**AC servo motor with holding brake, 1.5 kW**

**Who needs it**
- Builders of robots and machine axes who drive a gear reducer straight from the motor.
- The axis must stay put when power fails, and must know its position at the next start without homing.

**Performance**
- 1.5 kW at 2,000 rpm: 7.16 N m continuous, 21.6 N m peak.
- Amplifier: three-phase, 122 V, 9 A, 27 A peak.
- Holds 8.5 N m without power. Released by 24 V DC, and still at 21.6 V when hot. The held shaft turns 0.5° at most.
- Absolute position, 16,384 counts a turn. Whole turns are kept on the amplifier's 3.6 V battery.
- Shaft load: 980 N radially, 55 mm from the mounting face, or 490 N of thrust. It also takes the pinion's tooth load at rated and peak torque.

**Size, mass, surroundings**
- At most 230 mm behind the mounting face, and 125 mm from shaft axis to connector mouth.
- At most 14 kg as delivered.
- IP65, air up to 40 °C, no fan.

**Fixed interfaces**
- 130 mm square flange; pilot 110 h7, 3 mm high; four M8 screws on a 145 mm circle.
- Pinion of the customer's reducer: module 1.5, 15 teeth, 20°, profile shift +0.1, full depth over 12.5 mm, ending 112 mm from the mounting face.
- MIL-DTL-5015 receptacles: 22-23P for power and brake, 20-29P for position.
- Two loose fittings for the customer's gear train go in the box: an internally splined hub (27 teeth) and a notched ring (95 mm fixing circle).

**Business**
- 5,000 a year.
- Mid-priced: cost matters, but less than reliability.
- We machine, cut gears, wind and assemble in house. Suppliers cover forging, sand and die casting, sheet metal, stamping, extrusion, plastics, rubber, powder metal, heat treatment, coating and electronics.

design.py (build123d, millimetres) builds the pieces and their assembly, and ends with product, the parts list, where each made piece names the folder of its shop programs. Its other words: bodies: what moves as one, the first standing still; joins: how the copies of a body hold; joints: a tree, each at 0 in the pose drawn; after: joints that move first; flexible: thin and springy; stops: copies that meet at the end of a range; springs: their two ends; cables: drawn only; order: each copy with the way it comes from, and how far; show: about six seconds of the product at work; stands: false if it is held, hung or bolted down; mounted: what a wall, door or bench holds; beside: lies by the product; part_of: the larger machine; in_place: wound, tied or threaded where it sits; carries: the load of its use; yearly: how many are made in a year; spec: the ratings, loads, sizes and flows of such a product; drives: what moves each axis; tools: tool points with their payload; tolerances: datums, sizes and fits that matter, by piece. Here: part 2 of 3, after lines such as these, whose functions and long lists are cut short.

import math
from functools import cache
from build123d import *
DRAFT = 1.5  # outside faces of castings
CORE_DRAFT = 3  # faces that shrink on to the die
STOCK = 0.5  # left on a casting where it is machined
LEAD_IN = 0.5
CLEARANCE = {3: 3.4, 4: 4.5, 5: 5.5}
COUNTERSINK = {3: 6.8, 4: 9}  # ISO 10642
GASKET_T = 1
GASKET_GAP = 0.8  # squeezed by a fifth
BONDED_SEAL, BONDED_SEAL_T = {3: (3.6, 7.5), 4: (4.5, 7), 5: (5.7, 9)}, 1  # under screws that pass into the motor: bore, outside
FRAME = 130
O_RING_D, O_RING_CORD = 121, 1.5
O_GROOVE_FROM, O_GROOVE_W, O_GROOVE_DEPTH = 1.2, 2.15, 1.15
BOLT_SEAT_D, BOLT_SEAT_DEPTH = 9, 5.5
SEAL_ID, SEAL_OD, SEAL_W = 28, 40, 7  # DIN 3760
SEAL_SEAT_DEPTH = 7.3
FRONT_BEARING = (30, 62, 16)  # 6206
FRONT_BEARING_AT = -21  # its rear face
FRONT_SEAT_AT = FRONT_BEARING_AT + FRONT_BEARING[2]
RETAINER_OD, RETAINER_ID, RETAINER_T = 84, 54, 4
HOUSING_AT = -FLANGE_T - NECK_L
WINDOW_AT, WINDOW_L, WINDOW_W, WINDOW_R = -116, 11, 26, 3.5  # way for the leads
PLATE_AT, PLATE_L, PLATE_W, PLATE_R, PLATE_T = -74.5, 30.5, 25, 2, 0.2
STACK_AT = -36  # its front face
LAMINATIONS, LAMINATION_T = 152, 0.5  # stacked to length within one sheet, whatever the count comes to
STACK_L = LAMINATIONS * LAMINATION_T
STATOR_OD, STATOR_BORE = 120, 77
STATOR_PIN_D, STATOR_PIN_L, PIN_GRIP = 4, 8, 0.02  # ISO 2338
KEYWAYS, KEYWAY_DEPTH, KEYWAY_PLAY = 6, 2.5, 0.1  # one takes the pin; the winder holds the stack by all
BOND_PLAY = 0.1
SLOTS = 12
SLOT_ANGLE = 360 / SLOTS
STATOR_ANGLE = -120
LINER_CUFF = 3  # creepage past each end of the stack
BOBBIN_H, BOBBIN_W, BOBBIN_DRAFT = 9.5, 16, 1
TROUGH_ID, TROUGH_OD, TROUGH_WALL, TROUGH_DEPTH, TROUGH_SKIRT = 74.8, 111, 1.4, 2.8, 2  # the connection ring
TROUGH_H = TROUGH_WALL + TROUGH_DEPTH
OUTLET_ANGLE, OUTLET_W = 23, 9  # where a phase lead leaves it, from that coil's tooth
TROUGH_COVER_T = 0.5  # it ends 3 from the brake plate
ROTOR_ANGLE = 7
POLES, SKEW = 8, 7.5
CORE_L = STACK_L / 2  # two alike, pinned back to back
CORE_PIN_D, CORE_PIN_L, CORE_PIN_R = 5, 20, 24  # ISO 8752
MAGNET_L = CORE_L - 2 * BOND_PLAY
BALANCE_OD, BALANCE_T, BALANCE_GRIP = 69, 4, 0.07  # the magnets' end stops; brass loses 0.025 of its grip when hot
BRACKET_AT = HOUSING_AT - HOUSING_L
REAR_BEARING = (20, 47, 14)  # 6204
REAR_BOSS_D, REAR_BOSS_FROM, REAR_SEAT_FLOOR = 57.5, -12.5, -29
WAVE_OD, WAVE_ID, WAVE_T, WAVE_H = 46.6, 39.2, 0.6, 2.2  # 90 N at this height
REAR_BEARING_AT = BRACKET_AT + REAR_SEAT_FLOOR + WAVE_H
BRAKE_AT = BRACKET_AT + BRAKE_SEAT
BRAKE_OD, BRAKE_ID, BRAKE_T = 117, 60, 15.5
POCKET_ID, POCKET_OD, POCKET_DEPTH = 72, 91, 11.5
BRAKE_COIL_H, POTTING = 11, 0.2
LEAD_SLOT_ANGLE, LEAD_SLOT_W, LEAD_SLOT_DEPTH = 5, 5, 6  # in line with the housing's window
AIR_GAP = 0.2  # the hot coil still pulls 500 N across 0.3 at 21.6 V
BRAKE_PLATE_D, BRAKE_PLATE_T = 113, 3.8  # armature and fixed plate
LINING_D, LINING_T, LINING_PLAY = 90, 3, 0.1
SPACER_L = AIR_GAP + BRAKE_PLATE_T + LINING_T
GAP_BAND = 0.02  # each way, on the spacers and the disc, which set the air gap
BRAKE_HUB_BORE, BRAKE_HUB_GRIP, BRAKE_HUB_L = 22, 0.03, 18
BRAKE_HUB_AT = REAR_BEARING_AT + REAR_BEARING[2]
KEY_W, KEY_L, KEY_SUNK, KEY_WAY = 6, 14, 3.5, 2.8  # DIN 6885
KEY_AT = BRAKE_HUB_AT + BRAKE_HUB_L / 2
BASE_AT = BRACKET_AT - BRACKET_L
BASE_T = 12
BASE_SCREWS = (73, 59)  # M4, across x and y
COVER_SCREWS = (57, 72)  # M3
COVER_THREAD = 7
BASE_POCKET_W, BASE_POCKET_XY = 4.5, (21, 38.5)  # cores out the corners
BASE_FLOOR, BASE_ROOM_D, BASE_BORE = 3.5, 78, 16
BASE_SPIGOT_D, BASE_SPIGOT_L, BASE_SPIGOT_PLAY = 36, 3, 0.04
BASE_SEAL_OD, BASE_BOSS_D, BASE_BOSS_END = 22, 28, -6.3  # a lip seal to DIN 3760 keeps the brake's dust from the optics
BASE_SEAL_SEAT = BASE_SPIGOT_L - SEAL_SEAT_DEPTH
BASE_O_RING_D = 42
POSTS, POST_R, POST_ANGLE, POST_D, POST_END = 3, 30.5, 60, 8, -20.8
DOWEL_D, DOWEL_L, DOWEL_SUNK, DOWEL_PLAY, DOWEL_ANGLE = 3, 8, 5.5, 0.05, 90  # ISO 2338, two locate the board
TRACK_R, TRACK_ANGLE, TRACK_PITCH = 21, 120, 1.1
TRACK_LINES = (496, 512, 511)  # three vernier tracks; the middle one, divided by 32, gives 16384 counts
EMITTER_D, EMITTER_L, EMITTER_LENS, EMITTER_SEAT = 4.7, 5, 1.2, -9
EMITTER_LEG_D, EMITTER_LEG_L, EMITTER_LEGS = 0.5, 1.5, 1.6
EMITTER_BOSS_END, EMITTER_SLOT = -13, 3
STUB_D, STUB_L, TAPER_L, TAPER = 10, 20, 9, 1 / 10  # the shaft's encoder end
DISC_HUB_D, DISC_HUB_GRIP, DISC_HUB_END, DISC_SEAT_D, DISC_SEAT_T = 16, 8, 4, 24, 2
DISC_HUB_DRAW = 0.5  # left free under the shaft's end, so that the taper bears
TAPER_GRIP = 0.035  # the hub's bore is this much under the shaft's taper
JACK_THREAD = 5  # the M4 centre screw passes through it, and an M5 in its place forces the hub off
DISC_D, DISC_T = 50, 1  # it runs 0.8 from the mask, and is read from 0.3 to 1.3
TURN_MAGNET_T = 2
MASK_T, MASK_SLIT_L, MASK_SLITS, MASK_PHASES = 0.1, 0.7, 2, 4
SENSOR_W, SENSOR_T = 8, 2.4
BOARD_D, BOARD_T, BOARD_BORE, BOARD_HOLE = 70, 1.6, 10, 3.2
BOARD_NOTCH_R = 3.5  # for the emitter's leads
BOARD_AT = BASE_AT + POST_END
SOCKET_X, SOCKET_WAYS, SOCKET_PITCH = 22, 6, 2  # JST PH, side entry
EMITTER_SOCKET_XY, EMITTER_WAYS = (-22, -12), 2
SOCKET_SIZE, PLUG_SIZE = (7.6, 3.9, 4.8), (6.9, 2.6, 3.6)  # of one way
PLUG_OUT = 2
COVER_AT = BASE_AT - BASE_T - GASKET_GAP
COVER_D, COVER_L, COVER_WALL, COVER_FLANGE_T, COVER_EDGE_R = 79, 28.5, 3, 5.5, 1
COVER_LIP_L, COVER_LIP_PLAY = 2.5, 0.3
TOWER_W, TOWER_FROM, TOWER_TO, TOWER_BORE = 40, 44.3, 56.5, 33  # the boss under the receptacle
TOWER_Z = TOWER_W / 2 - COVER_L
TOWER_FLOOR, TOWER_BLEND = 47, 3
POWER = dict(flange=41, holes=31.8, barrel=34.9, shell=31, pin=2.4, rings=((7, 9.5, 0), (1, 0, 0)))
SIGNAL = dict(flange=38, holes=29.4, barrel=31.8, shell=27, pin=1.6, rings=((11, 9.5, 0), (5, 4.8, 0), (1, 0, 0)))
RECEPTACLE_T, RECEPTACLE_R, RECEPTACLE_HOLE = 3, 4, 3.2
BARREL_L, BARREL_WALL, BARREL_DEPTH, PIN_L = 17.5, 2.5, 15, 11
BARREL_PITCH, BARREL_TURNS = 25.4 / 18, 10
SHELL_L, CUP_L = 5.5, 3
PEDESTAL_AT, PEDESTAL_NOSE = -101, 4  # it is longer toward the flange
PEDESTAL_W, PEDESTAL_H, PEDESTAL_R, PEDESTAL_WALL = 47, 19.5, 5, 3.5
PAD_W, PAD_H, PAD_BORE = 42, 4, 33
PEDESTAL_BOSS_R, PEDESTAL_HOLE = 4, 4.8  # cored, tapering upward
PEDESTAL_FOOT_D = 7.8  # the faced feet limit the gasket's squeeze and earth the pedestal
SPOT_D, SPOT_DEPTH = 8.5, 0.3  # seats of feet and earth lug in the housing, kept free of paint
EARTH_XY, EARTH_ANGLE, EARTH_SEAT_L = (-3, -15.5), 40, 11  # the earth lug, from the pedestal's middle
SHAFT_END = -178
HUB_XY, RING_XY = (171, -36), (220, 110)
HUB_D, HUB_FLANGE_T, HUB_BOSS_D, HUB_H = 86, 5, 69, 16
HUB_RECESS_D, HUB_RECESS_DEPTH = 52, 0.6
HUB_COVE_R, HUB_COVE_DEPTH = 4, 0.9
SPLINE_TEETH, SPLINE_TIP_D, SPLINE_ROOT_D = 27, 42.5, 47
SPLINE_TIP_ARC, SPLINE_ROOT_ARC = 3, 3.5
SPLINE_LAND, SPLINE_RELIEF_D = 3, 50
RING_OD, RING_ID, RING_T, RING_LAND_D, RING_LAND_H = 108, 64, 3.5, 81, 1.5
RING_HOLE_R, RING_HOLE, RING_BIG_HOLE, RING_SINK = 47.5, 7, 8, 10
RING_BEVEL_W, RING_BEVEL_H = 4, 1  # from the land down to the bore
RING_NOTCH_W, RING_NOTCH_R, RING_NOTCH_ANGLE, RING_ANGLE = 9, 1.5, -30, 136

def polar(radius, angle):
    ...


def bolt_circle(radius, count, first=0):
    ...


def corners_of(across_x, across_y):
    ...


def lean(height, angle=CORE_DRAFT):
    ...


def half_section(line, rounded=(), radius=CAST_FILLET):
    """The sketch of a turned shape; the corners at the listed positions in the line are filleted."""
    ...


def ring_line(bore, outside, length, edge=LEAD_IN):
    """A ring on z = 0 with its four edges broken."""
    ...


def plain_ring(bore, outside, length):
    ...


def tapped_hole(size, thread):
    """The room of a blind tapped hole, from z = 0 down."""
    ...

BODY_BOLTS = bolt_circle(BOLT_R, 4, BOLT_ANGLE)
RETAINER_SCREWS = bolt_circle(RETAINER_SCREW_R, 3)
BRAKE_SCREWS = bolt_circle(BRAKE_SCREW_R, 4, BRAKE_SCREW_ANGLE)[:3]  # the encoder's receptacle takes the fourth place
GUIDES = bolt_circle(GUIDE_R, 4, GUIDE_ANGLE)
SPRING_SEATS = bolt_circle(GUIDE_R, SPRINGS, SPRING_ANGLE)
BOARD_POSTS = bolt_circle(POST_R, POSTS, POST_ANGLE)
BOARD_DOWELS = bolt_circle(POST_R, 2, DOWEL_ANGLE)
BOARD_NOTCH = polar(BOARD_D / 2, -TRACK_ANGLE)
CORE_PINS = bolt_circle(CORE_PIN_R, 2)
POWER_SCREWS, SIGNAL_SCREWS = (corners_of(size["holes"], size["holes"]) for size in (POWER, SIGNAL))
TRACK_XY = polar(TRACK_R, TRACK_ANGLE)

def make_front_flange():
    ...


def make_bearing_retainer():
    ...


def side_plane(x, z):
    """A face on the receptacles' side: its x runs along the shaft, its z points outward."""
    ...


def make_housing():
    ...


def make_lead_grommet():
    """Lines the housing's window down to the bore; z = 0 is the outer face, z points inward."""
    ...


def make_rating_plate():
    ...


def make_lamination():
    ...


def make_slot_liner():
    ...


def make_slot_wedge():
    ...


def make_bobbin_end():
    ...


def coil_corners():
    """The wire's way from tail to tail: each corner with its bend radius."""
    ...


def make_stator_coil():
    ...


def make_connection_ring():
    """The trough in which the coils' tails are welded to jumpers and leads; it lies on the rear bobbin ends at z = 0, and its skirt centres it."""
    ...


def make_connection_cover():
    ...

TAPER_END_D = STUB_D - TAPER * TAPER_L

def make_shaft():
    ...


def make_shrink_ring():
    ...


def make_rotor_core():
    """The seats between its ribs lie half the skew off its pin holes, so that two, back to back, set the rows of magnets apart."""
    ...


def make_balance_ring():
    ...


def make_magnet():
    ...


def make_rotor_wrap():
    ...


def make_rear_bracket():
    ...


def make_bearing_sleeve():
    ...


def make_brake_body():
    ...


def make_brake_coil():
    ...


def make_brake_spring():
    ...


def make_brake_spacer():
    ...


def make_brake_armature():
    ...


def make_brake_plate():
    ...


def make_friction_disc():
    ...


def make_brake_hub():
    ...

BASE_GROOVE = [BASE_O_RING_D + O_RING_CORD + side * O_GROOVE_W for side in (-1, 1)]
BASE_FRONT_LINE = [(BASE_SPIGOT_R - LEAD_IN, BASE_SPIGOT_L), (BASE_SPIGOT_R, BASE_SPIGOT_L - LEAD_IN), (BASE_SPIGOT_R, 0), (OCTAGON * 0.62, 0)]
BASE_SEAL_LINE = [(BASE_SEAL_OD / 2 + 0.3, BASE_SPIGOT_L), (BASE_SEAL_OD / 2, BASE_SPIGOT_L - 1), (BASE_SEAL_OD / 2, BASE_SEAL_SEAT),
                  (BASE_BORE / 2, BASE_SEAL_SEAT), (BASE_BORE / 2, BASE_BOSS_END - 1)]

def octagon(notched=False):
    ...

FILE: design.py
@cache
def encoder_base_casting():
    back, spigot = -BASE_T - STOCK, BASE_SPIGOT_D / 2 + STOCK
    with BuildPart() as casting:
        with BuildSketch(Plane.XY.offset(back)):
            add(octagon())
        extrude(amount=BASE_T + 2 * STOCK, taper=DRAFT)
        revolve(half_section([(0, 0), (0, BASE_SPIGOT_L), (spigot, BASE_SPIGOT_L), (spigot + lean(BASE_SPIGOT_L), 0)]), Axis.Z)
        # the room, the seal's boss and its cored seat
        bore, seat = BASE_BORE / 2 - STOCK, (BASE_SEAL_OD - STOCK) / 2
        room = [(0, back), (BASE_ROOM_D / 2, back), (BASE_ROOM_D / 2 - lean(BASE_T - BASE_FLOOR), -BASE_FLOOR), (BASE_BOSS_D / 2 - lean(BASE_BOSS_END), -BASE_FLOOR),
                (BASE_BOSS_D / 2, BASE_BOSS_END), (bore, BASE_BOSS_END), (bore - 0.3, BASE_SEAL_SEAT + STOCK), (seat - lean(SEAL_W + 1), BASE_SEAL_SEAT + STOCK),
                (seat, BASE_SPIGOT_L), (0, BASE_SPIGOT_L)]
        revolve(half_section(room, [2, 3]), Axis.Z, mode=Mode.SUBTRACT)
        with BuildSketch(Plane.XY.offset(-BASE_FLOOR)):
            with Locations(*BOARD_POSTS, *BOARD_DOWELS):
                Circle(POST_D / 2)
        extrude(amount=POST_END + BASE_FLOOR - STOCK, taper=2)
        with BuildSketch(Plane.XY.offset(-BASE_FLOOR)):
            with Locations(TRACK_XY):
                Circle(POST_D / 2 + 0.5)
        extrude(amount=EMITTER_BOSS_END + BASE_FLOOR, taper=CORE_DRAFT)
        with BuildSketch(Plane.XY.offset(STOCK)):
            with Locations(*corners_of(*BASE_SCREWS)):
                Circle((CLEARANCE[4] - STOCK) / 2)
        extrude(amount=back - STOCK, taper=2.5, mode=Mode.SUBTRACT)
        with BuildSketch(Plane.XY.offset(STOCK)):
            for (x, y), screw in zip(corners_of(*[2 * v for v in BASE_POCKET_XY]), corners_of(*COVER_SCREWS)):
                SlotCenterPoint((Vector(x, y) + Vector(screw)) / 2, screw, BASE_POCKET_W)
                with Locations((y, x)):
                    Circle(BASE_POCKET_W / 2)
        extrude(amount=COVER_THREAD - BASE_T - STOCK, taper=2 * CORE_DRAFT, mode=Mode.SUBTRACT)
    return casting.part


def make_encoder_base():
    far, inside = BASE_FRONT_LINE[-1][0], BASE_ROOM_D / 2 - 1
    with BuildPart() as base:
        add(encoder_base_casting())
        revolve(half_section([*BASE_FRONT_LINE, (far, BASE_SPIGOT_L)]), Axis.Z, mode=Mode.SUBTRACT)
        revolve(half_section([(far, -BASE_T), (inside, -BASE_T), (inside, POST_END), (0, POST_END), (0, POST_END - 1), (far, POST_END - 1)]), Axis.Z, mode=Mode.SUBTRACT)
        revolve(half_section([(0, BASE_SPIGOT_L), *BASE_SEAL_LINE, (0, BASE_SEAL_LINE[-1][1])]), Axis.Z, mode=Mode.SUBTRACT)
        with Locations((0, 0, -O_GROOVE_DEPTH)):
            add(plain_ring(*BASE_GROOVE, O_GROOVE_DEPTH), mode=Mode.SUBTRACT)
        with Locations(*corners_of(*BASE_SCREWS)):
            Hole(CLEARANCE[4] / 2)
        with Locations(*corners_of(*COVER_SCREWS)):
            Hole(3 / 2)
        with Locations(*[Location((x, y, POST_END), (180, 0, 0)) for x, y in BOARD_POSTS]):
            add(tapped_hole(3, COVER_THREAD), mode=Mode.SUBTRACT)
        with BuildSketch(Plane.XY.offset(POST_END)):
            with Locations(*BOARD_DOWELS):
                Circle((DOWEL_D - PIN_GRIP) / 2)
        extrude(amount=DOWEL_SUNK + 1, mode=Mode.SUBTRACT)
        # the emitter's seat and the way for its leads
        with BuildSketch(Plane.XY.offset(EMITTER_BOSS_END)):
            with Locations(TRACK_XY):
                Circle((EMITTER_D + 0.1) / 2)
        extrude(amount=EMITTER_SEAT - EMITTER_BOSS_END, mode=Mode.SUBTRACT)
        with BuildSketch(Plane.XY.offset(EMITTER_BOSS_END)):
            with PolarLocations(TRACK_R + POST_D / 2, 1, TRACK_ANGLE):
                SlotCenterToCenter(POST_D, EMITTER_SLOT)
        extrude(amount=-BASE_FLOOR - STOCK - EMITTER_BOSS_END, mode=Mode.SUBTRACT)
    return base.part


def tower_passage():
    """What the slide cores out under the encoder receptacle."""
    with BuildPart() as passage:
        with BuildSketch(side_plane(TOWER_TO, TOWER_Z)):
            Circle(TOWER_BORE / 2)
        extrude(amount=COVER_D / 3 - TOWER_TO, taper=2)
        with Locations((TOWER_FLOOR, 0, -COVER_WALL)):
            with Locations(Rot(0, -2, 0)):
                Box(TOWER_W, TOWER_W, TOWER_W, align=(Align.MAX, Align.CENTER, Align.MIN), mode=Mode.SUBTRACT)
    return passage.part


def cover_room():
    mouth, floor = COVER_D / 2 - COVER_WALL, COVER_WALL - COVER_L
    return half_section([(0, COVER_LIP_L), (mouth + lean(COVER_LIP_L, 2), COVER_LIP_L), (mouth + lean(floor, 2), floor), (0, floor)], [2])


@cache
def encoder_cover_casting():
    lip = (BASE_ROOM_D - COVER_LIP_PLAY) / 2
    overhang = TOWER_W - COVER_L
    with BuildPart() as casting:
        revolve(half_section([(0, 0), (COVER_D / 2, 0), (COVER_D / 2 - lean(COVER_L, 1), -COVER_L), (0, -COVER_L)]), Axis.Z)
        # the receptacle's boss reaches forward past the base
        for start, height, slant in ((COVER_D / 4, -COVER_L, 0), (TOWER_FROM, overhang, lean(overhang, DRAFT))):
            for z, x in ((0, start), (height, start + slant)):
                with BuildSketch(Plane.XY.offset(z)):
                    with Locations((TOWER_TO, 0)):
                        Rectangle(TOWER_TO - x, TOWER_W - 2 * lean(abs(z), DRAFT), align=(Align.MAX, Align.CENTER))
            loft(ruled=True)
        fillet([edge for edge in casting.edges() if -COVER_L + 1 < edge.center().Z < -1 and edge.center().X < COVER_D / 2], TOWER_BLEND)
        fillet([edge for edge in casting.edges().group_by(Axis.Z)[0] if edge.center().X < TOWER_TO - 1], COVER_EDGE_R)
        extrude(octagon(notched=True), amount=-COVER_FLANGE_T, taper=2)
        revolve(half_section([(0, 0), (lip, 0), (lip - 0.25, COVER_LIP_L), (0, COVER_LIP_L)]), Axis.Z)
        revolve(cover_room(), Axis.Z, mode=Mode.SUBTRACT)
        add(tower_passage(), mode=Mode.SUBTRACT)
    return casting.part


def make_encoder_cover():
    with BuildPart() as cover:
        add(encoder_cover_casting())
        with Locations(*[Location((x, y, -COVER_FLANGE_T), (180, 0, 0)) for x, y in corners_of(*COVER_SCREWS)]):
            CounterSinkHole(CLEARANCE[3] / 2, COUNTERSINK[3] / 2, counter_sink_angle=90)
        with Locations(side_plane(TOWER_TO, TOWER_Z)):
            with GridLocations(SIGNAL["holes"], SIGNAL["holes"], 2, 2):
                add(tapped_hole(3, COVER_THREAD), mode=Mode.SUBTRACT)
    return cover.part


def make_cover_gasket():
    with BuildPart() as gasket:
        with BuildSketch():
            add(octagon(notched=True))
            Circle(BASE_ROOM_D / 2, mode=Mode.SUBTRACT)
            with Locations(*corners_of(*COVER_SCREWS)):
                Circle(CLEARANCE[3] / 2, mode=Mode.SUBTRACT)
        extrude(amount=GASKET_T)
    return gasket.part


# z = 0 is the floor of the bore; the centre screw draws the hub on to the shaft's taper, which centres it without play
DISC_HUB_FRONT_LINE = [(DISC_HUB_D / 2 - LEAD_IN, DISC_HUB_GRIP), (DISC_HUB_D / 2, DISC_HUB_GRIP - LEAD_IN), (DISC_HUB_D / 2, DISC_SEAT_T / 2), (DISC_SEAT_D / 2, DISC_SEAT_T / 2)]
DISC_HUB_REAR_LINE = [(DISC_HUB_D / 2 - LEAD_IN, -DISC_HUB_END), (DISC_HUB_D / 2, LEAD_IN - DISC_HUB_END), (DISC_HUB_D / 2, -DISC_SEAT_T / 2), (DISC_SEAT_D / 2, -DISC_SEAT_T / 2)]
DISC_HUB_FLOOR_R, DISC_HUB_MOUTH_R = ((TAPER_END_D - TAPER_GRIP + TAPER * (z - DISC_HUB_DRAW)) / 2 for z in (0, DISC_HUB_GRIP - LEAD_IN))
DISC_HUB_BORE_LINE = [(DISC_HUB_MOUTH_R + LEAD_IN, DISC_HUB_GRIP), (DISC_HUB_MOUTH_R, DISC_HUB_GRIP - LEAD_IN), (DISC_HUB_FLOOR_R, 0), (JACK_THREAD / 2, 0)]


def make_encoder_hub():
    with BuildPart() as hub:
        revolve(half_section([*DISC_HUB_FRONT_LINE, *DISC_HUB_REAR_LINE[::-1], (JACK_THREAD / 2, -DISC_HUB_END), *DISC_HUB_BORE_LINE[::-1]]), Axis.Z)
    return hub.part


def make_code_disc():
    return plain_ring(DISC_HUB_D + 2 * BOND_PLAY, DISC_D, DISC_T)


def make_turn_magnet():
    return plain_ring(DISC_HUB_D + BOND_PLAY, DISC_SEAT_D, TURN_MAGNET_T)


def make_encoder_mask():
    """The reticle. Each track has four groups of slits, half a line pitch wide; each group lies a quarter pitch on from the last, for sine and cosine."""
    period = MASK_SLITS + 1 + 1 / MASK_PHASES
    pitches = [phase * period + slit for phase in range(MASK_PHASES) for slit in range(MASK_SLITS)]
    with BuildPart() as mask:
        with BuildSketch():
            RectangleRounded(SENSOR_W, SENSOR_W, 1)
            for track, lines in enumerate(TRACK_LINES):
                radius = TRACK_R + (track - 1) * TRACK_PITCH
                with Locations(*[Pos(-TRACK_R, 0) * Rot(0, 0, (k - pitches[-1] / 2) * 360 / lines) * Pos(radius, 0) for k in pitches]):
                    Rectangle(MASK_SLIT_L, math.pi * radius / lines, mode=Mode.SUBTRACT)
        extrude(amount=MASK_T)
    return mask.part


def make_encoder_board():
    with BuildPart() as board:
        add(plain_ring(BOARD_BORE, BOARD_D, BOARD_T))
        with Locations(*BOARD_POSTS):
            Hole(BOARD_HOLE / 2)
        with Locations(*BOARD_DOWELS):
            Hole((DOWEL_D + DOWEL_PLAY) / 2)
        with Locations(BOARD_NOTCH):
            Hole(BOARD_NOTCH_R)
    return board.part


def make_photo_sensor():
    with BuildPart() as sensor:
        with BuildSketch():
            Rectangle(SENSOR_W, SENSOR_W)
        extrude(amount=SENSOR_T)
    return sensor.part


def make_emitter():
    with BuildPart() as emitter:
        with BuildSketch():
            Circle(EMITTER_D / 2)
        extrude(amount=EMITTER_L + EMITTER_LENS)
        fillet(emitter.edges().sort_by(Axis.Z)[-1], EMITTER_LENS)
        with BuildSketch():
            with GridLocations(0, EMITTER_LEGS, 1, 2):
                Circle(EMITTER_LEG_D / 2)
        extrude(amount=-EMITTER_LEG_L)
    return emitter.part


def make_plug(ways):
    length, width, height = PLUG_SIZE
    with BuildPart() as plug:
        with Locations((SOCKET_SIZE[0] + PLUG_OUT, 0, SOCKET_SIZE[2] / 2)):
            Box(length, width + (ways - 1) * SOCKET_PITCH, height, align=(Align.MAX, Align.CENTER, Align.CENTER))
            Box(length, SOCKET_PITCH, SOCKET_SIZE[2] / 2, align=(Align.MAX, Align.CENTER, Align.MIN))  # its key
    return plug.part


def make_socket(ways):
    length, width, height = SOCKET_SIZE
    with BuildPart() as socket:
        Box(length, width + (ways - 1) * SOCKET_PITCH, height, align=(Align.MIN, Align.CENTER, Align.MIN))
        add(make_plug(ways), mode=Mode.SUBTRACT)
    return socket.part


# ---------------------------------------------------------------- pedestal and receptacles
def pedestal_room(z):
    inset = lean(z, 2.5)
    width, boss = PEDESTAL_W - 2 * (PEDESTAL_WALL + inset), PEDESTAL_BOSS_R + inset
    with BuildSketch(Plane.XY.offset(z)) as room:
        with Locations((PEDESTAL_NOSE / 2, 0)):
            Rectangle(width + PEDESTAL_NOSE, width)
        with GridLocations(2 * POWER["holes"], 2 * POWER["holes"], 2, 2):  # the screws' bosses
            RectangleRounded(POWER["holes"] + 2 * boss, POWER["holes"] + 2 * boss, boss, mode=Mode.SUBTRACT)
        fillet([v for v in room.vertices() if max(abs(v.X), abs(v.Y)) > width / 2 - 0.1], 2 - inset)
    return room.sketch


@cache
def pedestal_casting():
    foot = GASKET_GAP + SPOT_DEPTH + STOCK
    with BuildPart() as pedestal:
        with BuildSketch():
            with Locations((PEDESTAL_NOSE / 2, 0)):
                RectangleRounded(PEDESTAL_W + PEDESTAL_NOSE, PEDESTAL_W, PEDESTAL_R)
        extrude(amount=PEDESTAL_H, taper=DRAFT)
        fillet(pedestal.edges().group_by(Axis.Z)[-1], 1)
        with BuildSketch(Plane.XY.offset(PEDESTAL_H)):
            RectangleRounded(PAD_W, PAD_W, RECEPTACLE_R)
        extrude(amount=PAD_H, taper=CORE_DRAFT)
        loft([pedestal_room(0), pedestal_room(PEDESTAL_H - PAD_H / 2)], ruled=True, mode=Mode.SUBTRACT)
        with BuildSketch():
            with GridLocations(POWER["holes"], POWER["holes"], 2, 2):
                Circle(PEDESTAL_FOOT_D / 2)
        extrude(amount=-foot, taper=CORE_DRAFT)
        with BuildSketch(Plane.XY.offset(-foot)):
            Circle(PAD_BORE / 2 + lean(PEDESTAL_H + PAD_H, DRAFT))
            with GridLocations(POWER["holes"], POWER["holes"], 2, 2):
                Circle(PEDESTAL_HOLE / 2)
        extrude(amount=foot + PEDESTAL_H + PAD_H, taper=DRAFT, mode=Mode.SUBTRACT)
    return pedestal.part


def make_pedestal():
    with BuildPart() as pedestal:
        add(pedestal_casting())
        split(bisect_by=Plane.XY.offset(-GASKET_GAP - SPOT_DEPTH))
    return pedestal.part


def make_pedestal_gasket():
    with BuildPart() as gasket:
        with BuildSketch():
            with Locations((PEDESTAL_NOSE / 2, 0)):
                RectangleRounded(PEDESTAL_W + PEDESTAL_NOSE, PEDESTAL_W, PEDESTAL_R)
            opening = POWER["holes"] + 2 * PEDESTAL_BOSS_R
            RectangleRounded(opening, opening, PEDESTAL_BOSS_R, mode=Mode.SUBTRACT)
        extrude(amount=GASKET_T)
    return gasket.part


def receptacle_gasket(size):
    with BuildPart() as gasket:
        with BuildSketch():
            RectangleRounded(size["flange"] + 1, size["flange"] + 1, RECEPTACLE_R)
            Circle(size["shell"] / 2 + 1, mode=Mode.SUBTRACT)
            with GridLocations(size["holes"], size["holes"], 2, 2):
                Circle(RECEPTACLE_HOLE / 2, mode=Mode.SUBTRACT)
        extrude(amount=GASKET_T)
    return gasket.part


def make_power_gasket():
    return receptacle_gasket(POWER)


def make_signal_gasket():
    return receptacle_gasket(SIGNAL)


def contacts(size):
    return [place for count, radius, first in size["rings"] for place in bolt_circle(radius, count, first)]


def receptacle(size):
    """A box-mounting receptacle with pins; the back of its flange lies on z = 0."""
    r, mouth = size["barrel"] / 2, RECEPTACLE_T + BARREL_L
    crests = [(r - 0.5 * (k % 2 == 0), mouth - k * BARREL_PITCH / 2) for k in range(2 * BARREL_TURNS + 1)]  # coupling thread as rings
    with BuildPart() as body:
        with BuildSketch():
            RectangleRounded(size["flange"], size["flange"], RECEPTACLE_R)
            with GridLocations(size["holes"], size["holes"], 2, 2):
                Circle(RECEPTACLE_HOLE / 2, mode=Mode.SUBTRACT)
        extrude(amount=RECEPTACLE_T)
        shell = [(0, mouth - BARREL_DEPTH), (r - BARREL_WALL, mouth - BARREL_DEPTH), (r - BARREL_WALL, mouth), *crests, (crests[-1][0], 0),
                 (size["shell"] / 2, 0), (size["shell"] / 2, -SHELL_L), (0, -SHELL_L)]
        revolve(half_section(shell), Axis.Z)
        with Locations((r - BARREL_WALL, 0, mouth - 1)):  # polarising key
            Box(2.4, 2, BARREL_DEPTH, align=(Align.CENTER, Align.CENTER, Align.MAX))
        with BuildSketch(Plane.XY.offset(-SHELL_L - CUP_L)):  # pins and their solder cups
            with Locations(*contacts(size)):
                Circle(size["pin"] / 2)
        extrude(amount=CUP_L + SHELL_L + mouth - BARREL_DEPTH + PIN_L)
    return body.part


def make_power_receptacle():
    return receptacle(POWER)


def make_signal_receptacle():
    return receptacle(SIGNAL)


# ---------------------------------------------------------------- the loose hub and ring
HUB_OUTSIDE_LINE = [(HUB_BOSS_D / 2 - LEAD_IN, HUB_H), (HUB_BOSS_D / 2, HUB_H - LEAD_IN), (HUB_BOSS_D / 2, HUB_FLANGE_T),
                    (HUB_D / 2 - 1, HUB_FLANGE_T), (HUB_D / 2, HUB_FLANGE_T - 1), (HUB_D / 2, 0)]
HUB_BORE_LINE = [(HUB_RECESS_D / 2 + HUB_RECESS_DEPTH, HUB_H), (HUB_RECESS_D / 2, HUB_H - HUB_RECESS_DEPTH),
                 (SPLINE_TIP_D / 2, HUB_H - HUB_RECESS_DEPTH), (SPLINE_TIP_D / 2, 0)]
HUB_COVE_AT = HUB_BOSS_D / 2 + HUB_COVE_R + 0.3
RING_OUTSIDE_LINE = [(RING_LAND_D / 2 - 1, RING_T + RING_LAND_H), (RING_LAND_D / 2, RING_T), (RING_OD / 2 - LEAD_IN, RING_T), (RING_OD / 2, RING_T - LEAD_IN), (RING_OD / 2, 0)]
RING_BORE_LINE = [(RING_ID / 2 + RING_BEVEL_W, RING_T + RING_LAND_H), (RING_ID / 2, RING_T + RING_LAND_H - RING_BEVEL_H), (RING_ID / 2, 0)]
RING_HOLES = bolt_circle(RING_HOLE_R, 3)


def spline_outline():
    step = 360 / SPLINE_TEETH
    gap = ((SPLINE_TIP_D, SPLINE_TIP_ARC - step), (SPLINE_ROOT_D, -SPLINE_ROOT_ARC), (SPLINE_ROOT_D, SPLINE_ROOT_ARC), (SPLINE_TIP_D, step - SPLINE_TIP_ARC))
    return [polar(d / 2, k * step + arc / 2) for k in range(SPLINE_TEETH) for d, arc in gap]


def make_splined_hub():
    with BuildPart() as hub:
        revolve(half_section([*HUB_OUTSIDE_LINE, *HUB_BORE_LINE[::-1]]), Axis.Z)
        with Locations((0, 0, HUB_H / 2)):  # a relief parts the teeth into two lands
            Cylinder(SPLINE_RELIEF_D / 2, HUB_H - 2 * SPLINE_LAND, mode=Mode.SUBTRACT)
        with Locations((0, 0, HUB_FLANGE_T - HUB_COVE_DEPTH + HUB_COVE_R)):
            Torus(HUB_COVE_AT, HUB_COVE_R, mode=Mode.SUBTRACT)
        with BuildSketch():
            Polygon(*spline_outline(), align=None)
        extrude(amount=HUB_H, mode=Mode.SUBTRACT)
    return hub.part


def make_notched_ring():
    with BuildPart() as ring:
        revolve(half_section([*RING_OUTSIDE_LINE, *RING_BORE_LINE[::-1]]), Axis.Z)
        with BuildSketch() as outline:
            Circle(RING_OD / 2)
            with PolarLocations(RING_HOLE_R + RING_NOTCH_W / 2, 3, RING_NOTCH_ANGLE):
                SlotCenterToCenter(RING_NOTCH_W, RING_NOTCH_W, mode=Mode.SUBTRACT)
            fillet([flank.vertices().sort_by_distance((0, 0, 0))[-1] for flank in outline.edges().filter_by(GeomType.LINE)], RING_NOTCH_R)
            with Locations(*RING_HOLES[1:]):
                Circle(RING_HOLE / 2, mode=Mode.SUBTRACT)
        extrude(amount=RING_T + RING_LAND_H, mode=Mode.INTERSECT)
        with Locations((*RING_HOLES[0], RING_T)):
            CounterSinkHole(RING_BIG_HOLE / 2, RING_SINK / 2, counter_sink_angle=90)
    return ring.part


# ---------------------------------------------------------------- standard parts
CAP_HEAD = {4: (7, 3), 5: (8.5, 4)}  # ISO 4762: head, key
SUNK_HEAD = {3: (6.72, 2), 4: (8.96, 2.5)}  # ISO 10642: head, key
PAN_HEAD = {3: (5.6, 2.4), 4: (8, 3.1)}  # ISO 7045: head, height
BUTTON_HEAD = {4: (7.6, 2.2, 2.5)}  # ISO 7380: head, height, key
LOCK_WASHER = {4: (7, 1.2), 5: (8.8, 1.6)}  # DIN 7980: outside, thickness
BEARING_BALLS, BALL_PLAY, BEARING_EDGE = 9, 0.02, 1
LUG_W, LUG_T, LUG_HOLE, LUG_REACH, LUG_TUBE, LUG_BARREL = 8, 1.6, 4.3, 14, 4.2, 7


def shank_line(size, length):
    return [(0, -length), (0.4 * size, -length), (size / 2, 0.1 * size - length)]


def make_cap_screw(size, length):
    head, key = CAP_HEAD[size]
    with BuildPart() as screw:
        revolve(half_section([*shank_line(size, length), (size / 2, 0), (head / 2, 0), (head / 2, 0.9 * size), (0.45 * head, size), (0, size)]), Axis.Z)
        with BuildSketch(Plane.XY.offset(size)):
            RegularPolygon(key / 2, 6, major_radius=False)
        extrude(amount=-0.55 * size, mode=Mode.SUBTRACT)
    return screw.part


def make_countersunk_screw(size, length):
    head, key = SUNK_HEAD[size]
    with BuildPart() as screw:
        revolve(half_section([*shank_line(size, length), (size / 2, (size - head) / 2), (head / 2, 0), (0, 0)]), Axis.Z)
        with BuildSketch():
            RegularPolygon(key / 2, 6, major_radius=False)
        extrude(amount=-0.44 * size, mode=Mode.SUBTRACT)
    return screw.part


def make_pan_screw(size, length):
    head, height = PAN_HEAD[size]
    with BuildPart() as screw:
        revolve(half_section([*shank_line(size, length), (size / 2, 0), (head / 2, 0), (head / 2, height), (0, height)], [5], height / 2), Axis.Z)
        with BuildSketch(Plane.XY.offset(height)):
            for angle in (0, 90):
                Rectangle(head / 2, size / 5, rotation=angle)
        extrude(amount=-0.6 * height, mode=Mode.SUBTRACT)
    return screw.part


def make_button_screw(size, length):
    head, height, key = BUTTON_HEAD[size]
    with BuildPart() as screw:
        with BuildSketch(Plane.XZ):
            with BuildLine():
                outline = Polyline((0.62 * key, height), (0, height), *shank_line(size, length), (size / 2, 0), (head / 2, 0), (head / 2, 0.15 * height))
                RadiusArc(outline @ 0, outline @ 1, head / 2)
            make_face()
        revolve(axis=Axis.Z)
        with BuildSketch(Plane.XY.offset(height)):
            RegularPolygon(key / 2, 6, major_radius=False)
        extrude(amount=-0.6 * height, mode=Mode.SUBTRACT)
    return screw.part


def make_bonded_seal(size):
    return plain_ring(*BONDED_SEAL[size], BONDED_SEAL_T)  # steel ring and squeezed lip as one


def make_lock_washer(size):
    outside, thickness = LOCK_WASHER[size]
    with BuildPart() as washer:
        add(plain_ring(size + 0.1, outside, thickness))
        with Locations(Location((outside / 2, 0, thickness / 2), (30, 0, 0))):
            Box(outside / 2, 0.3, 4 * thickness, mode=Mode.SUBTRACT)
    return washer.part


def bearing_sizes(bore, outside, width):
    """Diameters of the inner and outer ring's lands; radii of the balls' circle and of a ball."""
    return bore + 0.32 * (outside - bore), outside - 0.32 * (outside - bore), (bore + outside) / 4, 0.15 * (outside - bore)


def make_bearing_inner(size):
    """With the balls."""
    (bore, _, width), (land, _, circle, ball) = size, bearing_sizes(*size)
    with BuildPart() as ring:
        add(plain_ring(bore, land, width))
        chamfer(ring.edges().filter_by(GeomType.CIRCLE).group_by(SortBy.RADIUS)[0], BEARING_EDGE)
        with Locations((0, 0, width / 2)):
            with PolarLocations(circle, BEARING_BALLS, 180 / BEARING_BALLS):
                Sphere(ball)
    return ring.part


def make_bearing_outer(size):
    """With the raceway and both seals."""
    (_, outside, width), (inner_land, land, circle, ball) = size, bearing_sizes(*size)
    with BuildPart() as ring:
        revolve(half_section(ring_line(land, outside, width)), Axis.Z)
        with Locations((0, 0, width / 2)):
            Torus(circle, ball + BALL_PLAY, mode=Mode.SUBTRACT)
        with Locations((0, 0, 0.6), (0, 0, width - 1.6)):
            add(plain_ring(inner_land + 0.1, outside - 2, 1))
    return ring.part


def make_lip_seal(bore, outside):
    r, room = bore / 2, (outside - bore) / 2
    case = [(0.93, 0), (1, 0.1), (1, 0.9), (0.93, 1), (0.76, 1), (0.72, 0.95), (0.72, 0.28)]
    lip = [(0.3, 0.28), (0.25, 0.42), (0.3, 0.56), (0.3, 0.76), (0.36, 0.8), (0.36, 0.88), (0.3, 0.95), (0.23, 0.95), (0, 0.72), (0.205, 0.28), (0.22, 0)]
    with BuildPart() as seal:
        revolve(half_section([*[(r + a * room, b * SEAL_W) for a, b in case], *[(r + a * SEAL_W, b * SEAL_W) for a, b in lip]]), Axis.Z)
        with Locations((0, 0, 0.66 * SEAL_W)):  # garter spring
            Torus(r + 0.34 * SEAL_W, 0.07 * SEAL_W)
    return seal.part


def make_o_ring(bore):
    with BuildPart() as ring:
        Torus((bore + O_RING_CORD) / 2, O_RING_CORD / 2)
    return ring.part


def make_wave_washer():
    wave = (WAVE_H - WAVE_T) / 2
    rims = [Edge.make_spline([(*polar(d / 2, a), wave + wave * math.cos(math.radians(3 * a))) for a in range(0, 360, 10)], periodic=True) for d in (WAVE_ID, WAVE_OD)]
    with BuildPart() as washer:
        extrude(Face.make_surface_from_curves(*rims), amount=WAVE_T, dir=(0, 0, 1))
    return washer.part


def make_dowel(d, length):
    with BuildPart() as dowel:
        with BuildSketch():
            Circle(d / 2)
        extrude(amount=length)
        chamfer(dowel.edges().filter_by(GeomType.CIRCLE), d / 10)
    return dowel.part


def make_core_pin():
    wall = CORE_PIN_D / 5
    with BuildPart() as pin:
        add(plain_ring(CORE_PIN_D - 2 * wall, CORE_PIN_D, -CORE_PIN_L))
        chamfer(pin.edges().filter_by(GeomType.CIRCLE).group_by(SortBy.RADIUS)[-1], wall / 2)
        Box(0.6 * wall, CORE_PIN_D, CORE_PIN_L, align=(Align.CENTER, Align.MAX, Align.MAX), mode=Mode.SUBTRACT)
    return pin.part


def make_key():
    with BuildPart() as key:
        with BuildSketch():
            SlotOverall(KEY_L, KEY_W)
        extrude(amount=KEY_W)
        chamfer(key.edges().group_by(Axis.Z)[0] + key.edges().group_by(Axis.Z)[-1], 0.3)
    return key.part

def make_earth_lug():
    with BuildPart() as lug:
        with BuildSketch():
            Circle(LUG_W / 2)
            Rectangle(LUG_REACH - LUG_BARREL + 1, LUG_TUBE - 1, align=(Align.MIN, Align.CENTER))
            Circle(LUG_HOLE / 2, mode=Mode.SUBTRACT)
        extrude(amount=LUG_T)
        with BuildSketch(Plane.YZ.offset(LUG_REACH)):
            with Locations((0, LUG_TUBE / 2 + 0.1)):
                Circle(LUG_TUBE / 2)
        extrude(amount=-LUG_BARREL)
    return lug.part


# ---------------------------------------------------------------- places
MOTOR = Location(Plane((0, 0, FRAME / 2), x_dir=(0, 1, 0), z_dir=(1, 0, 0)))
BACKWARD = Rot(180, 0, 0)
SQUEEZED = Pos(0, 0, -(GASKET_T + GASKET_GAP) / 2)  # a gasket under the face at z = 0
STACK_END = STACK_AT - STACK_L
POLE_FACE_AT = BRAKE_AT + BRAKE_T
TROUGH_AT = STACK_END - BOBBIN_H
DISC_HUB_AT = SHAFT_END - DISC_HUB_DRAW
DISC_AT = DISC_HUB_AT - DISC_SEAT_T / 2 - DISC_T


def at(z, xy=(0, 0), angle=0):
    return MOTOR * Pos(*xy, z) * Rot(0, 0, angle)


PORT = MOTOR * Location(side_plane(FRAME / 2, PEDESTAL_AT))
PEDESTAL_SEAT = PORT * Pos(0, 0, GASKET_GAP)
POWER_SEAT = PEDESTAL_SEAT * Pos(0, 0, PEDESTAL_H + PAD_H + GASKET_GAP)
SIGNAL_SEAT = MOTOR * Location(side_plane(TOWER_TO + GASKET_GAP, COVER_AT + TOWER_Z))
EARTH_SEAT = PORT * Pos(*EARTH_XY, -SPOT_DEPTH) * Rot(0, 0, EARTH_ANGLE)
BOARD_SEAT = at(BOARD_AT) * BACKWARD
SOCKET_SEAT = BOARD_SEAT * Pos(SOCKET_X, 0, BOARD_T) * Rot(0, 0, 90)
EMITTER_SOCKET_SEAT = BOARD_SEAT * Pos(*EMITTER_SOCKET_XY, BOARD_T) * Rot(0, 0, -90)
TOOTH_ANGLES = [STATOR_ANGLE - k * SLOT_ANGLE for k in range(SLOTS)]
MAGNET_SEATS = [(z, side * SKEW / 2 + 360 * k / POLES) for z, side in ((STACK_END, -1), (STACK_AT - MAGNET_L, 1)) for k in range(POLES)]

# ---------------------------------------------------------------- wiring
LEAD_R = 57.6  # the leads lie between the bobbins and the housing
LEAD_STEP, REAR_LEAD_AT = 2.6, -119.1
WINDOW_RISE, WINDOW_RUN = 8, 14  # from the window's middle: where the phase leads stand upright, and where they start to rise
JUMPER_AT = TROUGH_AT - TROUGH_WALL - TROUGH_DEPTH / 2
SLACK_H, SLACK_INSET, SLACK_STEP = 7.3, 1.7, 45  # in the pedestal
CUP_H = 2 * GASKET_GAP + PEDESTAL_H + PAD_H - SHELL_L - CUP_L
LOOP_H, LOOP_BEND = 10, 9.5  # in the encoder cover


def waypoint(place, point, way):
    """A point of a cable and its direction there, given in the frame of a place."""
    here, ahead = (place * Pos(*point)).position, (place * Pos(Vector(point) + Vector(way).normalized())).position
    return ["frame", [round(v, 2) for v in here], [round(v, 3) for v in ahead - here]]


def round_point(radius, angle, z, way):
    """The same about the shaft; the direction is outward, round and forward."""
    return waypoint(at(z, angle=angle), (radius, 0, 0), way)


def solder_cup(seat, size, contact):
    return waypoint(seat, (*contacts(size)[contact], -SHELL_L - CUP_L), (0, 0, 1))


def tail(coil, end):
    """Radius and angle of a coil's inner (0) or outer (-1) tail."""
    tip = coil_corners()[end][0]
    return math.hypot(tip.X, tip.Y), TOOTH_ANGLES[coil] + math.degrees(math.atan2(tip.Y, tip.X))


def jumper(start, end):
    rise, turn = end[0] - start[0], end[1] - start[1]
    stops = [(start[0] + rise * k / 3, start[1] + turn * k / 3) for k in range(4)]
    return {"d": 2, "finish": "yellow plastic", "through": [round_point(r, a, JUMPER_AT, (rise, r * math.radians(turn), 0)) for r, a in stops]}


def slack_turns(radius, first, last, low, high, contact):
    """Round inside the pedestal, between two angles and heights, and up to a solder cup.
    With over 70 of each lead in there, the cups lift 45 clear of it for soldering."""
    (count, cup_r, _), steps = POWER["rings"][0], math.ceil((last - first) / SLACK_STEP)
    run, inward, rise = (360 * contact / count - last) % 360, cup_r - radius, CUP_H - high
    stops = [(first + (last - first) * k / steps, radius, low + (high - low) * k / steps, (0, last - first, high - low)) for k in range(steps + 1)]
    stops += [(last + run * s, radius + inward * s * s, high + rise * (1 - c), (2 * inward * s * c, run * c, rise * s)) for c, s in (polar(1, 30), polar(1, 60))]
    return [*[waypoint(PORT * Rot(0, 0, angle), (r, 0, z), (out, r * math.radians(turn), up)) for angle, r, z, (out, turn, up) in stops],
            solder_cup(POWER_SEAT, POWER, contact)]


def phase_lead(phase, colour, last, high, contact):
    (radius, angle), z = tail(phase, -1), REAR_LEAD_AT + phase * LEAD_STEP
    outlet, leave, x = TOOTH_ANGLES[phase] + OUTLET_ANGLE, -math.degrees(math.asin(WINDOW_RUN / LEAD_R)), z - PEDESTAL_AT
    return {"d": 2.4, "finish": f"{colour} plastic", "through": [
        round_point(radius, angle, JUMPER_AT, (0.5, 1, 0)),
        round_point((TROUGH_OD - TROUGH_WALL) / 2, outlet, JUMPER_AT, (0.6, 1, 0)),
        round_point(LEAD_R, outlet + 9, JUMPER_AT + 1, (0, 1, 0.3)),
        *[round_point(LEAD_R, a, z, (0, 1, 0)) for a in range(round(outlet + SLOT_ANGLE), round(leave - 5), 15)],
        round_point(LEAD_R, leave, z, (0, 1, 0)),
        waypoint(PORT, (x, WINDOW_RISE, -1), (0, 0, 1)),
        waypoint(PORT, (x, 0, SLACK_H), (0, -1, 0)),
        *slack_turns(-x - SLACK_INSET, 250, last, SLACK_H, high, contact)]}


def brake_lead(side, radius, last, high, contact):
    slot, z, r = at(0, angle=LEAD_SLOT_ANGLE), POLE_FACE_AT - LEAD_SLOT_DEPTH + 1.2, LEAD_R - 1
    return {"d": 1.5, "finish": "blue plastic", "through": [
        waypoint(slot, ((POCKET_OD - POTTING) / 2, side, z), (1, 0, 0)),
        waypoint(slot, (r - 6, side, z), (1, 0, 0)),
        waypoint(slot, (r, side, z + 6), (0, 0, 1)),
        waypoint(slot, (r, side, TROUGH_AT - 1), (0, 0, 1)),
        waypoint(slot, (r + 7, side, WINDOW_AT + 1), (1, 0, 0.5)),
        *slack_turns(radius, 270, last, 1.5, high, contact)]}


def earth_lead(radius, last, high, contact):
    """The longest lead, so that it is the last to go taut."""
    return {"d": 2.4, "finish": "green plastic", "through": [
        waypoint(EARTH_SEAT, (LUG_REACH, 0, LUG_TUBE / 2), (1, 0, 0)), *slack_turns(radius, 120, last, LUG_TUBE - 1, high, contact)]}


def emitter_lead(side):
    """Along the base's floor, and through the board's notch to its plug."""
    place, y, floor, r = at(BASE_AT, angle=TRACK_ANGLE), side * EMITTER_LEGS / 2, -BASE_FLOOR - 1, (BOARD_D - BOARD_NOTCH_R) / 2
    return {"d": 0.8, "finish": "red plastic" if side > 0 else "black plastic", "through": [
        waypoint(place, (TRACK_R, y, EMITTER_SEAT + EMITTER_LEG_L), (0, 0, 1)),
        waypoint(place, (TRACK_R + 3, y, floor), (1, 0, 0)),
        waypoint(place, (r - 4, y, floor), (1, 0, 0)),
        waypoint(place, (r, y, floor - 4), (0, 0, -1)),
        waypoint(place, (r, y, POST_END + 1), (0, 0, -1)),
        waypoint(EMITTER_SOCKET_SEAT, (SOCKET_SIZE[0] + PLUG_OUT, -side * SOCKET_PITCH / 2, SOCKET_SIZE[2] / 2), (-1, 0, 0))]}


def encoder_lead(way, colour, contact):
    """Once round inside the cover: 100 mm of slack, so that the plug is reached with the cover off."""
    across = (way - (SOCKET_WAYS - 1) / 2) * SOCKET_PITCH
    x, y, bend = SOCKET_X - LOOP_BEND, SOCKET_SIZE[0] + PLUG_OUT, LOOP_BEND - across
    stops = [((x + bend, y, BOARD_T + SOCKET_SIZE[2] / 2), (0, 1, 0)), ((x, y + bend, LOOP_H / 2), (-1, 0, 0.3)), ((-x, y + bend, LOOP_H), (-1, 0, 0)),
             ((-x - bend, y, LOOP_H), (0, -1, 0)), ((-x - bend, -y, LOOP_H), (0, -1, 0)), ((-x, -y - bend, LOOP_H), (1, 0, 0)), ((POST_R, across, LOOP_H), (1, 0, 0))]
    return {"d": 1.1, "finish": f"{colour} plastic", "through": [*[waypoint(BOARD_SEAT, *stop) for stop in stops], solder_cup(SIGNAL_SEAT, SIGNAL, contact)]}


if __name__ == "__main__":
    lamination, liner, bobbin_end, coil, magnet = make_lamination(), make_slot_liner(), make_bobbin_end(), make_stator_coil(), make_magnet()
    balance_ring, o_ring, spring, spacer = make_balance_ring(), make_o_ring(O_RING_D), make_brake_spring(), make_brake_spacer()
    wedge, core, core_pin = make_slot_wedge(), make_rotor_core(), make_core_pin()
    o_seat = O_GROOVE_FROM + O_GROOVE_W / 2
    assembly = Compound(children=[
        at(0) * make_front_flange(),  # Front flange-1
        at(HOUSING_AT) * make_housing(),  # Housing-1
        at(BRACKET_AT) * make_rear_bracket(),  # Rear bracket-1
        Pos(PLATE_AT, 0, FRAME) * make_rating_plate(),  # Rating plate-1
        PORT * Pos(WINDOW_AT - PEDESTAL_AT, 0) * BACKWARD * make_lead_grommet(),  # Lead grommet-1
        *[at(z) * o_ring for z in (HOUSING_AT - o_seat, BRACKET_AT + o_seat)],  # O-ring
        *[at(-BOLT_SEAT_DEPTH, xy) * make_cap_screw(5, 20) for xy in BODY_BOLTS],  # Front bolt
        *[at(BASE_AT, xy) * BACKWARD * make_lock_washer(5) for xy in BODY_BOLTS],  # Rear bolt washer
        *[at(BASE_AT - LOCK_WASHER[5][1], xy) * BACKWARD * make_cap_screw(5, 45) for xy in BODY_BOLTS],  # Rear bolt
        *[at(STACK_AT - (k + 1) * LAMINATION_T, angle=STATOR_ANGLE) * lamination for k in range(LAMINATIONS)],  # Lamination
        *[at(STACK_END - LINER_CUFF, angle=a + SLOT_ANGLE / 2) * liner for a in TOOTH_ANGLES],  # Slot liner
        *[at(z, angle=a) * way * bobbin_end for z, way in ((STACK_AT, Rot()), (STACK_END, BACKWARD)) for a in TOOTH_ANGLES],  # Bobbin end
        *[at(STACK_AT - STACK_L / 2, angle=a) * coil for a in TOOTH_ANGLES],  # Stator coil
        *[at(STACK_END - LINER_CUFF, angle=a + SLOT_ANGLE / 2) * wedge for a in TOOTH_ANGLES],  # Slot wedge
        at(TROUGH_AT, angle=STATOR_ANGLE) * make_connection_ring(),  # Connection ring-1
        at(TROUGH_AT - TROUGH_H - TROUGH_COVER_T) * make_connection_cover(),  # Connection cover-1
        MOTOR * Location(side_plane(STATOR_OD / 2 - KEYWAY_DEPTH + 2 * KEYWAY_PLAY, PEDESTAL_AT)) * make_dowel(STATOR_PIN_D, STATOR_PIN_L),  # Stator pin-1
        at(0, angle=ROTOR_ANGLE) * make_shaft(),  # Shaft-1
        *[at(STACK_END + CORE_L) * way * core for way in (BACKWARD, Rot())],  # Rotor core
        *[at(STACK_END + CORE_L + CORE_PIN_L / 2, xy) * core_pin for xy in CORE_PINS],  # Core pin
        *[at(z) * balance_ring for z in (STACK_AT, STACK_END - BALANCE_T)],  # Balance ring
        *[at(z, angle=a) * magnet for z, a in MAGNET_SEATS],  # Magnet
        at(STACK_END) * make_rotor_wrap(),  # Rotor wrap-1
        at(FRONT_BEARING_AT) * make_bearing_inner(FRONT_BEARING),  # Front bearing inner-1
        at(FRONT_BEARING_AT) * make_bearing_outer(FRONT_BEARING),  # Front bearing outer-1
        at(FRONT_SEAT_AT) * make_shrink_ring(),  # Shrink ring-1
        at(FRONT_BEARING_AT - RETAINER_T) * make_bearing_retainer(),  # Bearing retainer-1
        *[at(-BONDED_SEAL_T, xy) * make_bonded_seal(4) for xy in RETAINER_SCREWS],  # Retainer screw seal
        *[at(0, xy) * make_button_screw(4, 25) for xy in RETAINER_SCREWS],  # Retainer screw
        at(SEAL_W - SEAL_SEAT_DEPTH) * make_lip_seal(SEAL_ID, SEAL_OD),  # Shaft seal-1
        at(REAR_BEARING_AT) * make_bearing_inner(REAR_BEARING),  # Rear bearing inner-1
        at(REAR_BEARING_AT) * make_bearing_outer(REAR_BEARING),  # Rear bearing outer-1
        at(BRACKET_AT + REAR_SEAT_FLOOR) * make_bearing_sleeve(),  # Bearing sleeve-1
        at(REAR_BEARING_AT - WAVE_H) * make_wave_washer(),  # Wave washer-1
        at(0, angle=ROTOR_ANGLE) * Location(side_plane(BRAKE_HUB_BORE / 2 - KEY_SUNK, KEY_AT)) * make_key(),  # Key-1
        at(BRAKE_HUB_AT, angle=ROTOR_ANGLE) * make_brake_hub(),  # Brake hub-1
        at(BRAKE_AT) * make_brake_body(),  # Brake body-1
        at(POLE_FACE_AT - POCKET_DEPTH) * make_brake_coil(),  # Brake coil-1
        *[at(POLE_FACE_AT - POCKET_DEPTH, xy) * spring for xy in SPRING_SEATS],  # Brake spring
        *[at(POLE_FACE_AT, xy) * spacer for xy in GUIDES],  # Brake spacer
        at(POLE_FACE_AT + AIR_GAP) * make_brake_armature(),  # Brake armature-1
        at(POLE_FACE_AT + SPACER_L - LINING_T, angle=ROTOR_ANGLE) * make_friction_disc(),  # Friction disc-1
        at(POLE_FACE_AT + SPACER_L) * make_brake_plate(),  # Brake plate-1
        *[at(POLE_FACE_AT + SPACER_L + BRAKE_PLATE_T, xy) * make_countersunk_screw(4, 16) for xy in GUIDES],  # Brake plate screw
        *[at(BASE_AT, xy) * BACKWARD * make_bonded_seal(5) for xy in BRAKE_SCREWS],  # Brake screw seal
        *[at(BASE_AT - BONDED_SEAL_T, xy) * BACKWARD * make_cap_screw(5, 16) for xy in BRAKE_SCREWS],  # Brake screw
        at(BASE_AT) * make_encoder_base(),  # Encoder base-1
        at(BASE_AT - O_GROOVE_DEPTH / 2) * make_o_ring(BASE_O_RING_D),  # Base O-ring-1
        at(BASE_AT + BASE_SEAL_SEAT) * make_lip_seal(STUB_D, BASE_SEAL_OD),  # Encoder seal-1
        *[at(BOARD_AT + DOWEL_SUNK - DOWEL_L, xy) * make_dowel(DOWEL_D, DOWEL_L) for xy in BOARD_DOWELS],  # Board dowel
        *[at(BASE_AT - BASE_T, xy) * BACKWARD * make_lock_washer(4) for xy in corners_of(*BASE_SCREWS)],  # Base screw washer
        *[at(BASE_AT - BASE_T - LOCK_WASHER[4][1], xy) * BACKWARD * make_cap_screw(4, 20) for xy in corners_of(*BASE_SCREWS)],  # Base screw
        at(BASE_AT + EMITTER_SEAT, TRACK_XY, TRACK_ANGLE) * BACKWARD * make_emitter(),  # Emitter-1
        at(DISC_HUB_AT) * make_encoder_hub(),  # Encoder hub-1
        at(DISC_AT) * make_code_disc(),  # Code disc-1
        at(DISC_AT - TURN_MAGNET_T) * make_turn_magnet(),  # Turn magnet-1
        at(DISC_HUB_AT - DISC_HUB_END) * BACKWARD * make_cap_screw(4, 12),  # Centre screw-1
        BOARD_SEAT * make_encoder_board(),  # Encoder board-1
        at(BOARD_AT, TRACK_XY, TRACK_ANGLE) * make_photo_sensor(),  # Photo sensor-1
        at(BOARD_AT + SENSOR_T, TRACK_XY, TRACK_ANGLE) * make_encoder_mask(),  # Encoder mask-1
        SOCKET_SEAT * make_socket(SOCKET_WAYS),  # Board socket-1
        SOCKET_SEAT * make_plug(SOCKET_WAYS),  # Board plug-1
        EMITTER_SOCKET_SEAT * make_socket(EMITTER_WAYS),  # Emitter socket-1
        EMITTER_SOCKET_SEAT * make_plug(EMITTER_WAYS),  # Emitter plug-1
        *[BOARD_SEAT * Pos(x, y, BOARD_T) * make_pan_screw(3, 6) for x, y in BOARD_POSTS],  # Board screw
        at(COVER_AT) * BACKWARD * SQUEEZED * make_cover_gasket(),  # Cover gasket-1
        at(COVER_AT) * make_encoder_cover(),  # Encoder cover-1
        *[at(COVER_AT - COVER_FLANGE_T, xy) * BACKWARD * make_countersunk_screw(3, 12) for xy in corners_of(*COVER_SCREWS)],  # Cover screw
        SIGNAL_SEAT * SQUEEZED * make_signal_gasket(),  # Signal gasket-1
        SIGNAL_SEAT * make_signal_receptacle(),  # Signal receptacle-1
        *[SIGNAL_SEAT * Pos(x, y, RECEPTACLE_T) * make_pan_screw(3, 10) for x, y in SIGNAL_SCREWS],  # Signal screw
        PEDESTAL_SEAT * SQUEEZED * make_pedestal_gasket(),  # Pedestal gasket-1
        PEDESTAL_SEAT * make_pedestal(),  # Pedestal-1
        POWER_SEAT * SQUEEZED * make_power_gasket(),  # Power gasket-1
        POWER_SEAT * make_power_receptacle(),  # Power receptacle-1
        *[POWER_SEAT * Pos(x, y, RECEPTACLE_T) * make_bonded_seal(3) for x, y in POWER_SCREWS],  # Pedestal screw seal
        *[POWER_SEAT * Pos(x, y, RECEPTACLE_T + BONDED_SEAL_T) * make_pan_screw(3, 35) for x, y in POWER_SCREWS],  # Pedestal screw
        EARTH_SEAT * make_earth_lug(),  # Earth lug-1
        EARTH_SEAT * Pos(0, 0, LUG_T) * make_lock_washer(4),  # Earth washer-1
        EARTH_SEAT * Pos(0, 0, LUG_T + LOCK_WASHER[4][1]) * make_pan_screw(4, 8),  # Earth screw-1
        Pos(*HUB_XY) * make_splined_hub(),  # Splined hub-1
        Pos(*RING_XY) * Rot(0, 0, RING_ANGLE) * make_notched_ring(),  # Notched ring-1
    ])


def copies(name, count):
    return [f"{name}-{k + 1}" for k in range(count)]


def put(names, way, travel):
    return {"put": [names] if isinstance(names, str) else names, "from": way, "travel": travel}


def made(name, material, finish, **more):
    return {name: {"folder": name.lower().replace(" ", "_"), "material": material, "finish": finish, **more}}


def round_fit(d, z, band, angle=0):
    return {"at": [*polar(d / 2, angle), z], "size": band}


def faced_length(d, length):
    return {"datums": [[d / 2, 0, 0]], "features": [{"at": [d / 2, 0, length], "place": GAP_BAND}]}


def lock_washer(size, grams):
    outside, thickness = LOCK_WASHER[size]
    return {"bought": f"spring lock washer M{size}, DIN 7980, square section, {size + 0.1} x {outside} x {thickness}", "material": "spring steel", "finish": BLACKENED, "grams": grams}


def bonded_seal(size, grams):
    bore, outside = BONDED_SEAL[size]
    return {"bought": f"bonded seal M{size}, {bore} x {outside} x {BONDED_SEAL_T}, nitrile", "material": "steel", "finish": BLACKENED, "grams": grams}


FRONT, REAR, SIDE, ABOVE = [1, 0, 0], [-1, 0, 0], [0, 1, 0], [0, 0, 1]
PAINT, BLACKENED = "#303237 paint", "blackened steel"
FRONT_BEARING_NAME = "deep groove ball bearing 6206-2RZ, 30 x 62 x 16, sealed without contact, polyurea grease to 150 C"
REAR_BEARING_NAME = "deep groove ball bearing 6204-2RZ, 20 x 47 x 14, sealed without contact, polyurea grease to 150 C"
PLUG_NAME, EMITTER_PLUG_NAME = (f"JST PH connector, {ways} ways, side entry, 100 V 2 A" for ways in (SOCKET_WAYS, EMITTER_WAYS))
STACK = copies("Lamination", LAMINATIONS)

product = {
    "name": "AC servo motor 1.5 kW with brake and pinion shaft",
    "yearly": 5000,
    "pieces": {
        **made("Front flange", "aluminium A380", PAINT),
        **made("Housing", "aluminium 6063-T6", PAINT),
        **made("Rear bracket", "aluminium A380", PAINT),
        **made("Encoder base", "aluminium A380", PAINT),
        **made("Encoder cover", "aluminium A380", PAINT),
        **made("Pedestal", "aluminium A380", PAINT),
        **made("Rating plate", "PET", "#d2d2c0 plastic"),
        **made("Lamination", "electrical steel M400-50A", "steel"),
        **made("Slot liner", "PET", "white plastic"),  # a class F laminate of polyester film and fleece
        **made("Slot wedge", "PET", "white plastic"),
        **made("Connection cover", "PET", "white plastic"),
        **made("Connection ring", "PBT-GF30 V0", "#e0d2b0 plastic"),
        **made("Bobbin end", "PBT-GF30 V0", "#e0d2b0 plastic"),
        **made("Stator coil", "copper", "copper", flexible=True),  # soft enamelled wire as it is wound; the varnished coil is stiff
        **made("Shaft", "alloy steel 42CrMo4", "steel"),
        **made("Rotor core", "sintered steel", "steel"),
        **made("Shrink ring", "steel C45", "steel"),
        **made("Bearing sleeve", "steel C45", "steel"),
        **made("Balance ring", "brass C360", "brass"),
        **made("Bearing retainer", "structural steel S355", "zinc steel"),
        **made("Brake body", "mild steel S235", "zinc steel"),
        **made("Brake armature", "mild steel S235", "steel"),
        **made("Brake plate", "mild steel S235", "steel"),
        **made("Friction disc", "bakelite", "#4a3a2c plastic"),  # phenolic holding-brake lining, static friction 0.40 or more
        **made("Brake hub", "sintered steel", "steel"),
        **made("Brake spacer", "stainless steel 303", "stainless steel"),
        **made("Brake spring", "spring steel", "steel"),
        **made("Encoder hub", "aluminium 6061-T6", "aluminium"),
        **made("Encoder board", "FR4", "green plastic"),
        **made("Cover gasket", "rubber NBR", "black rubber"),
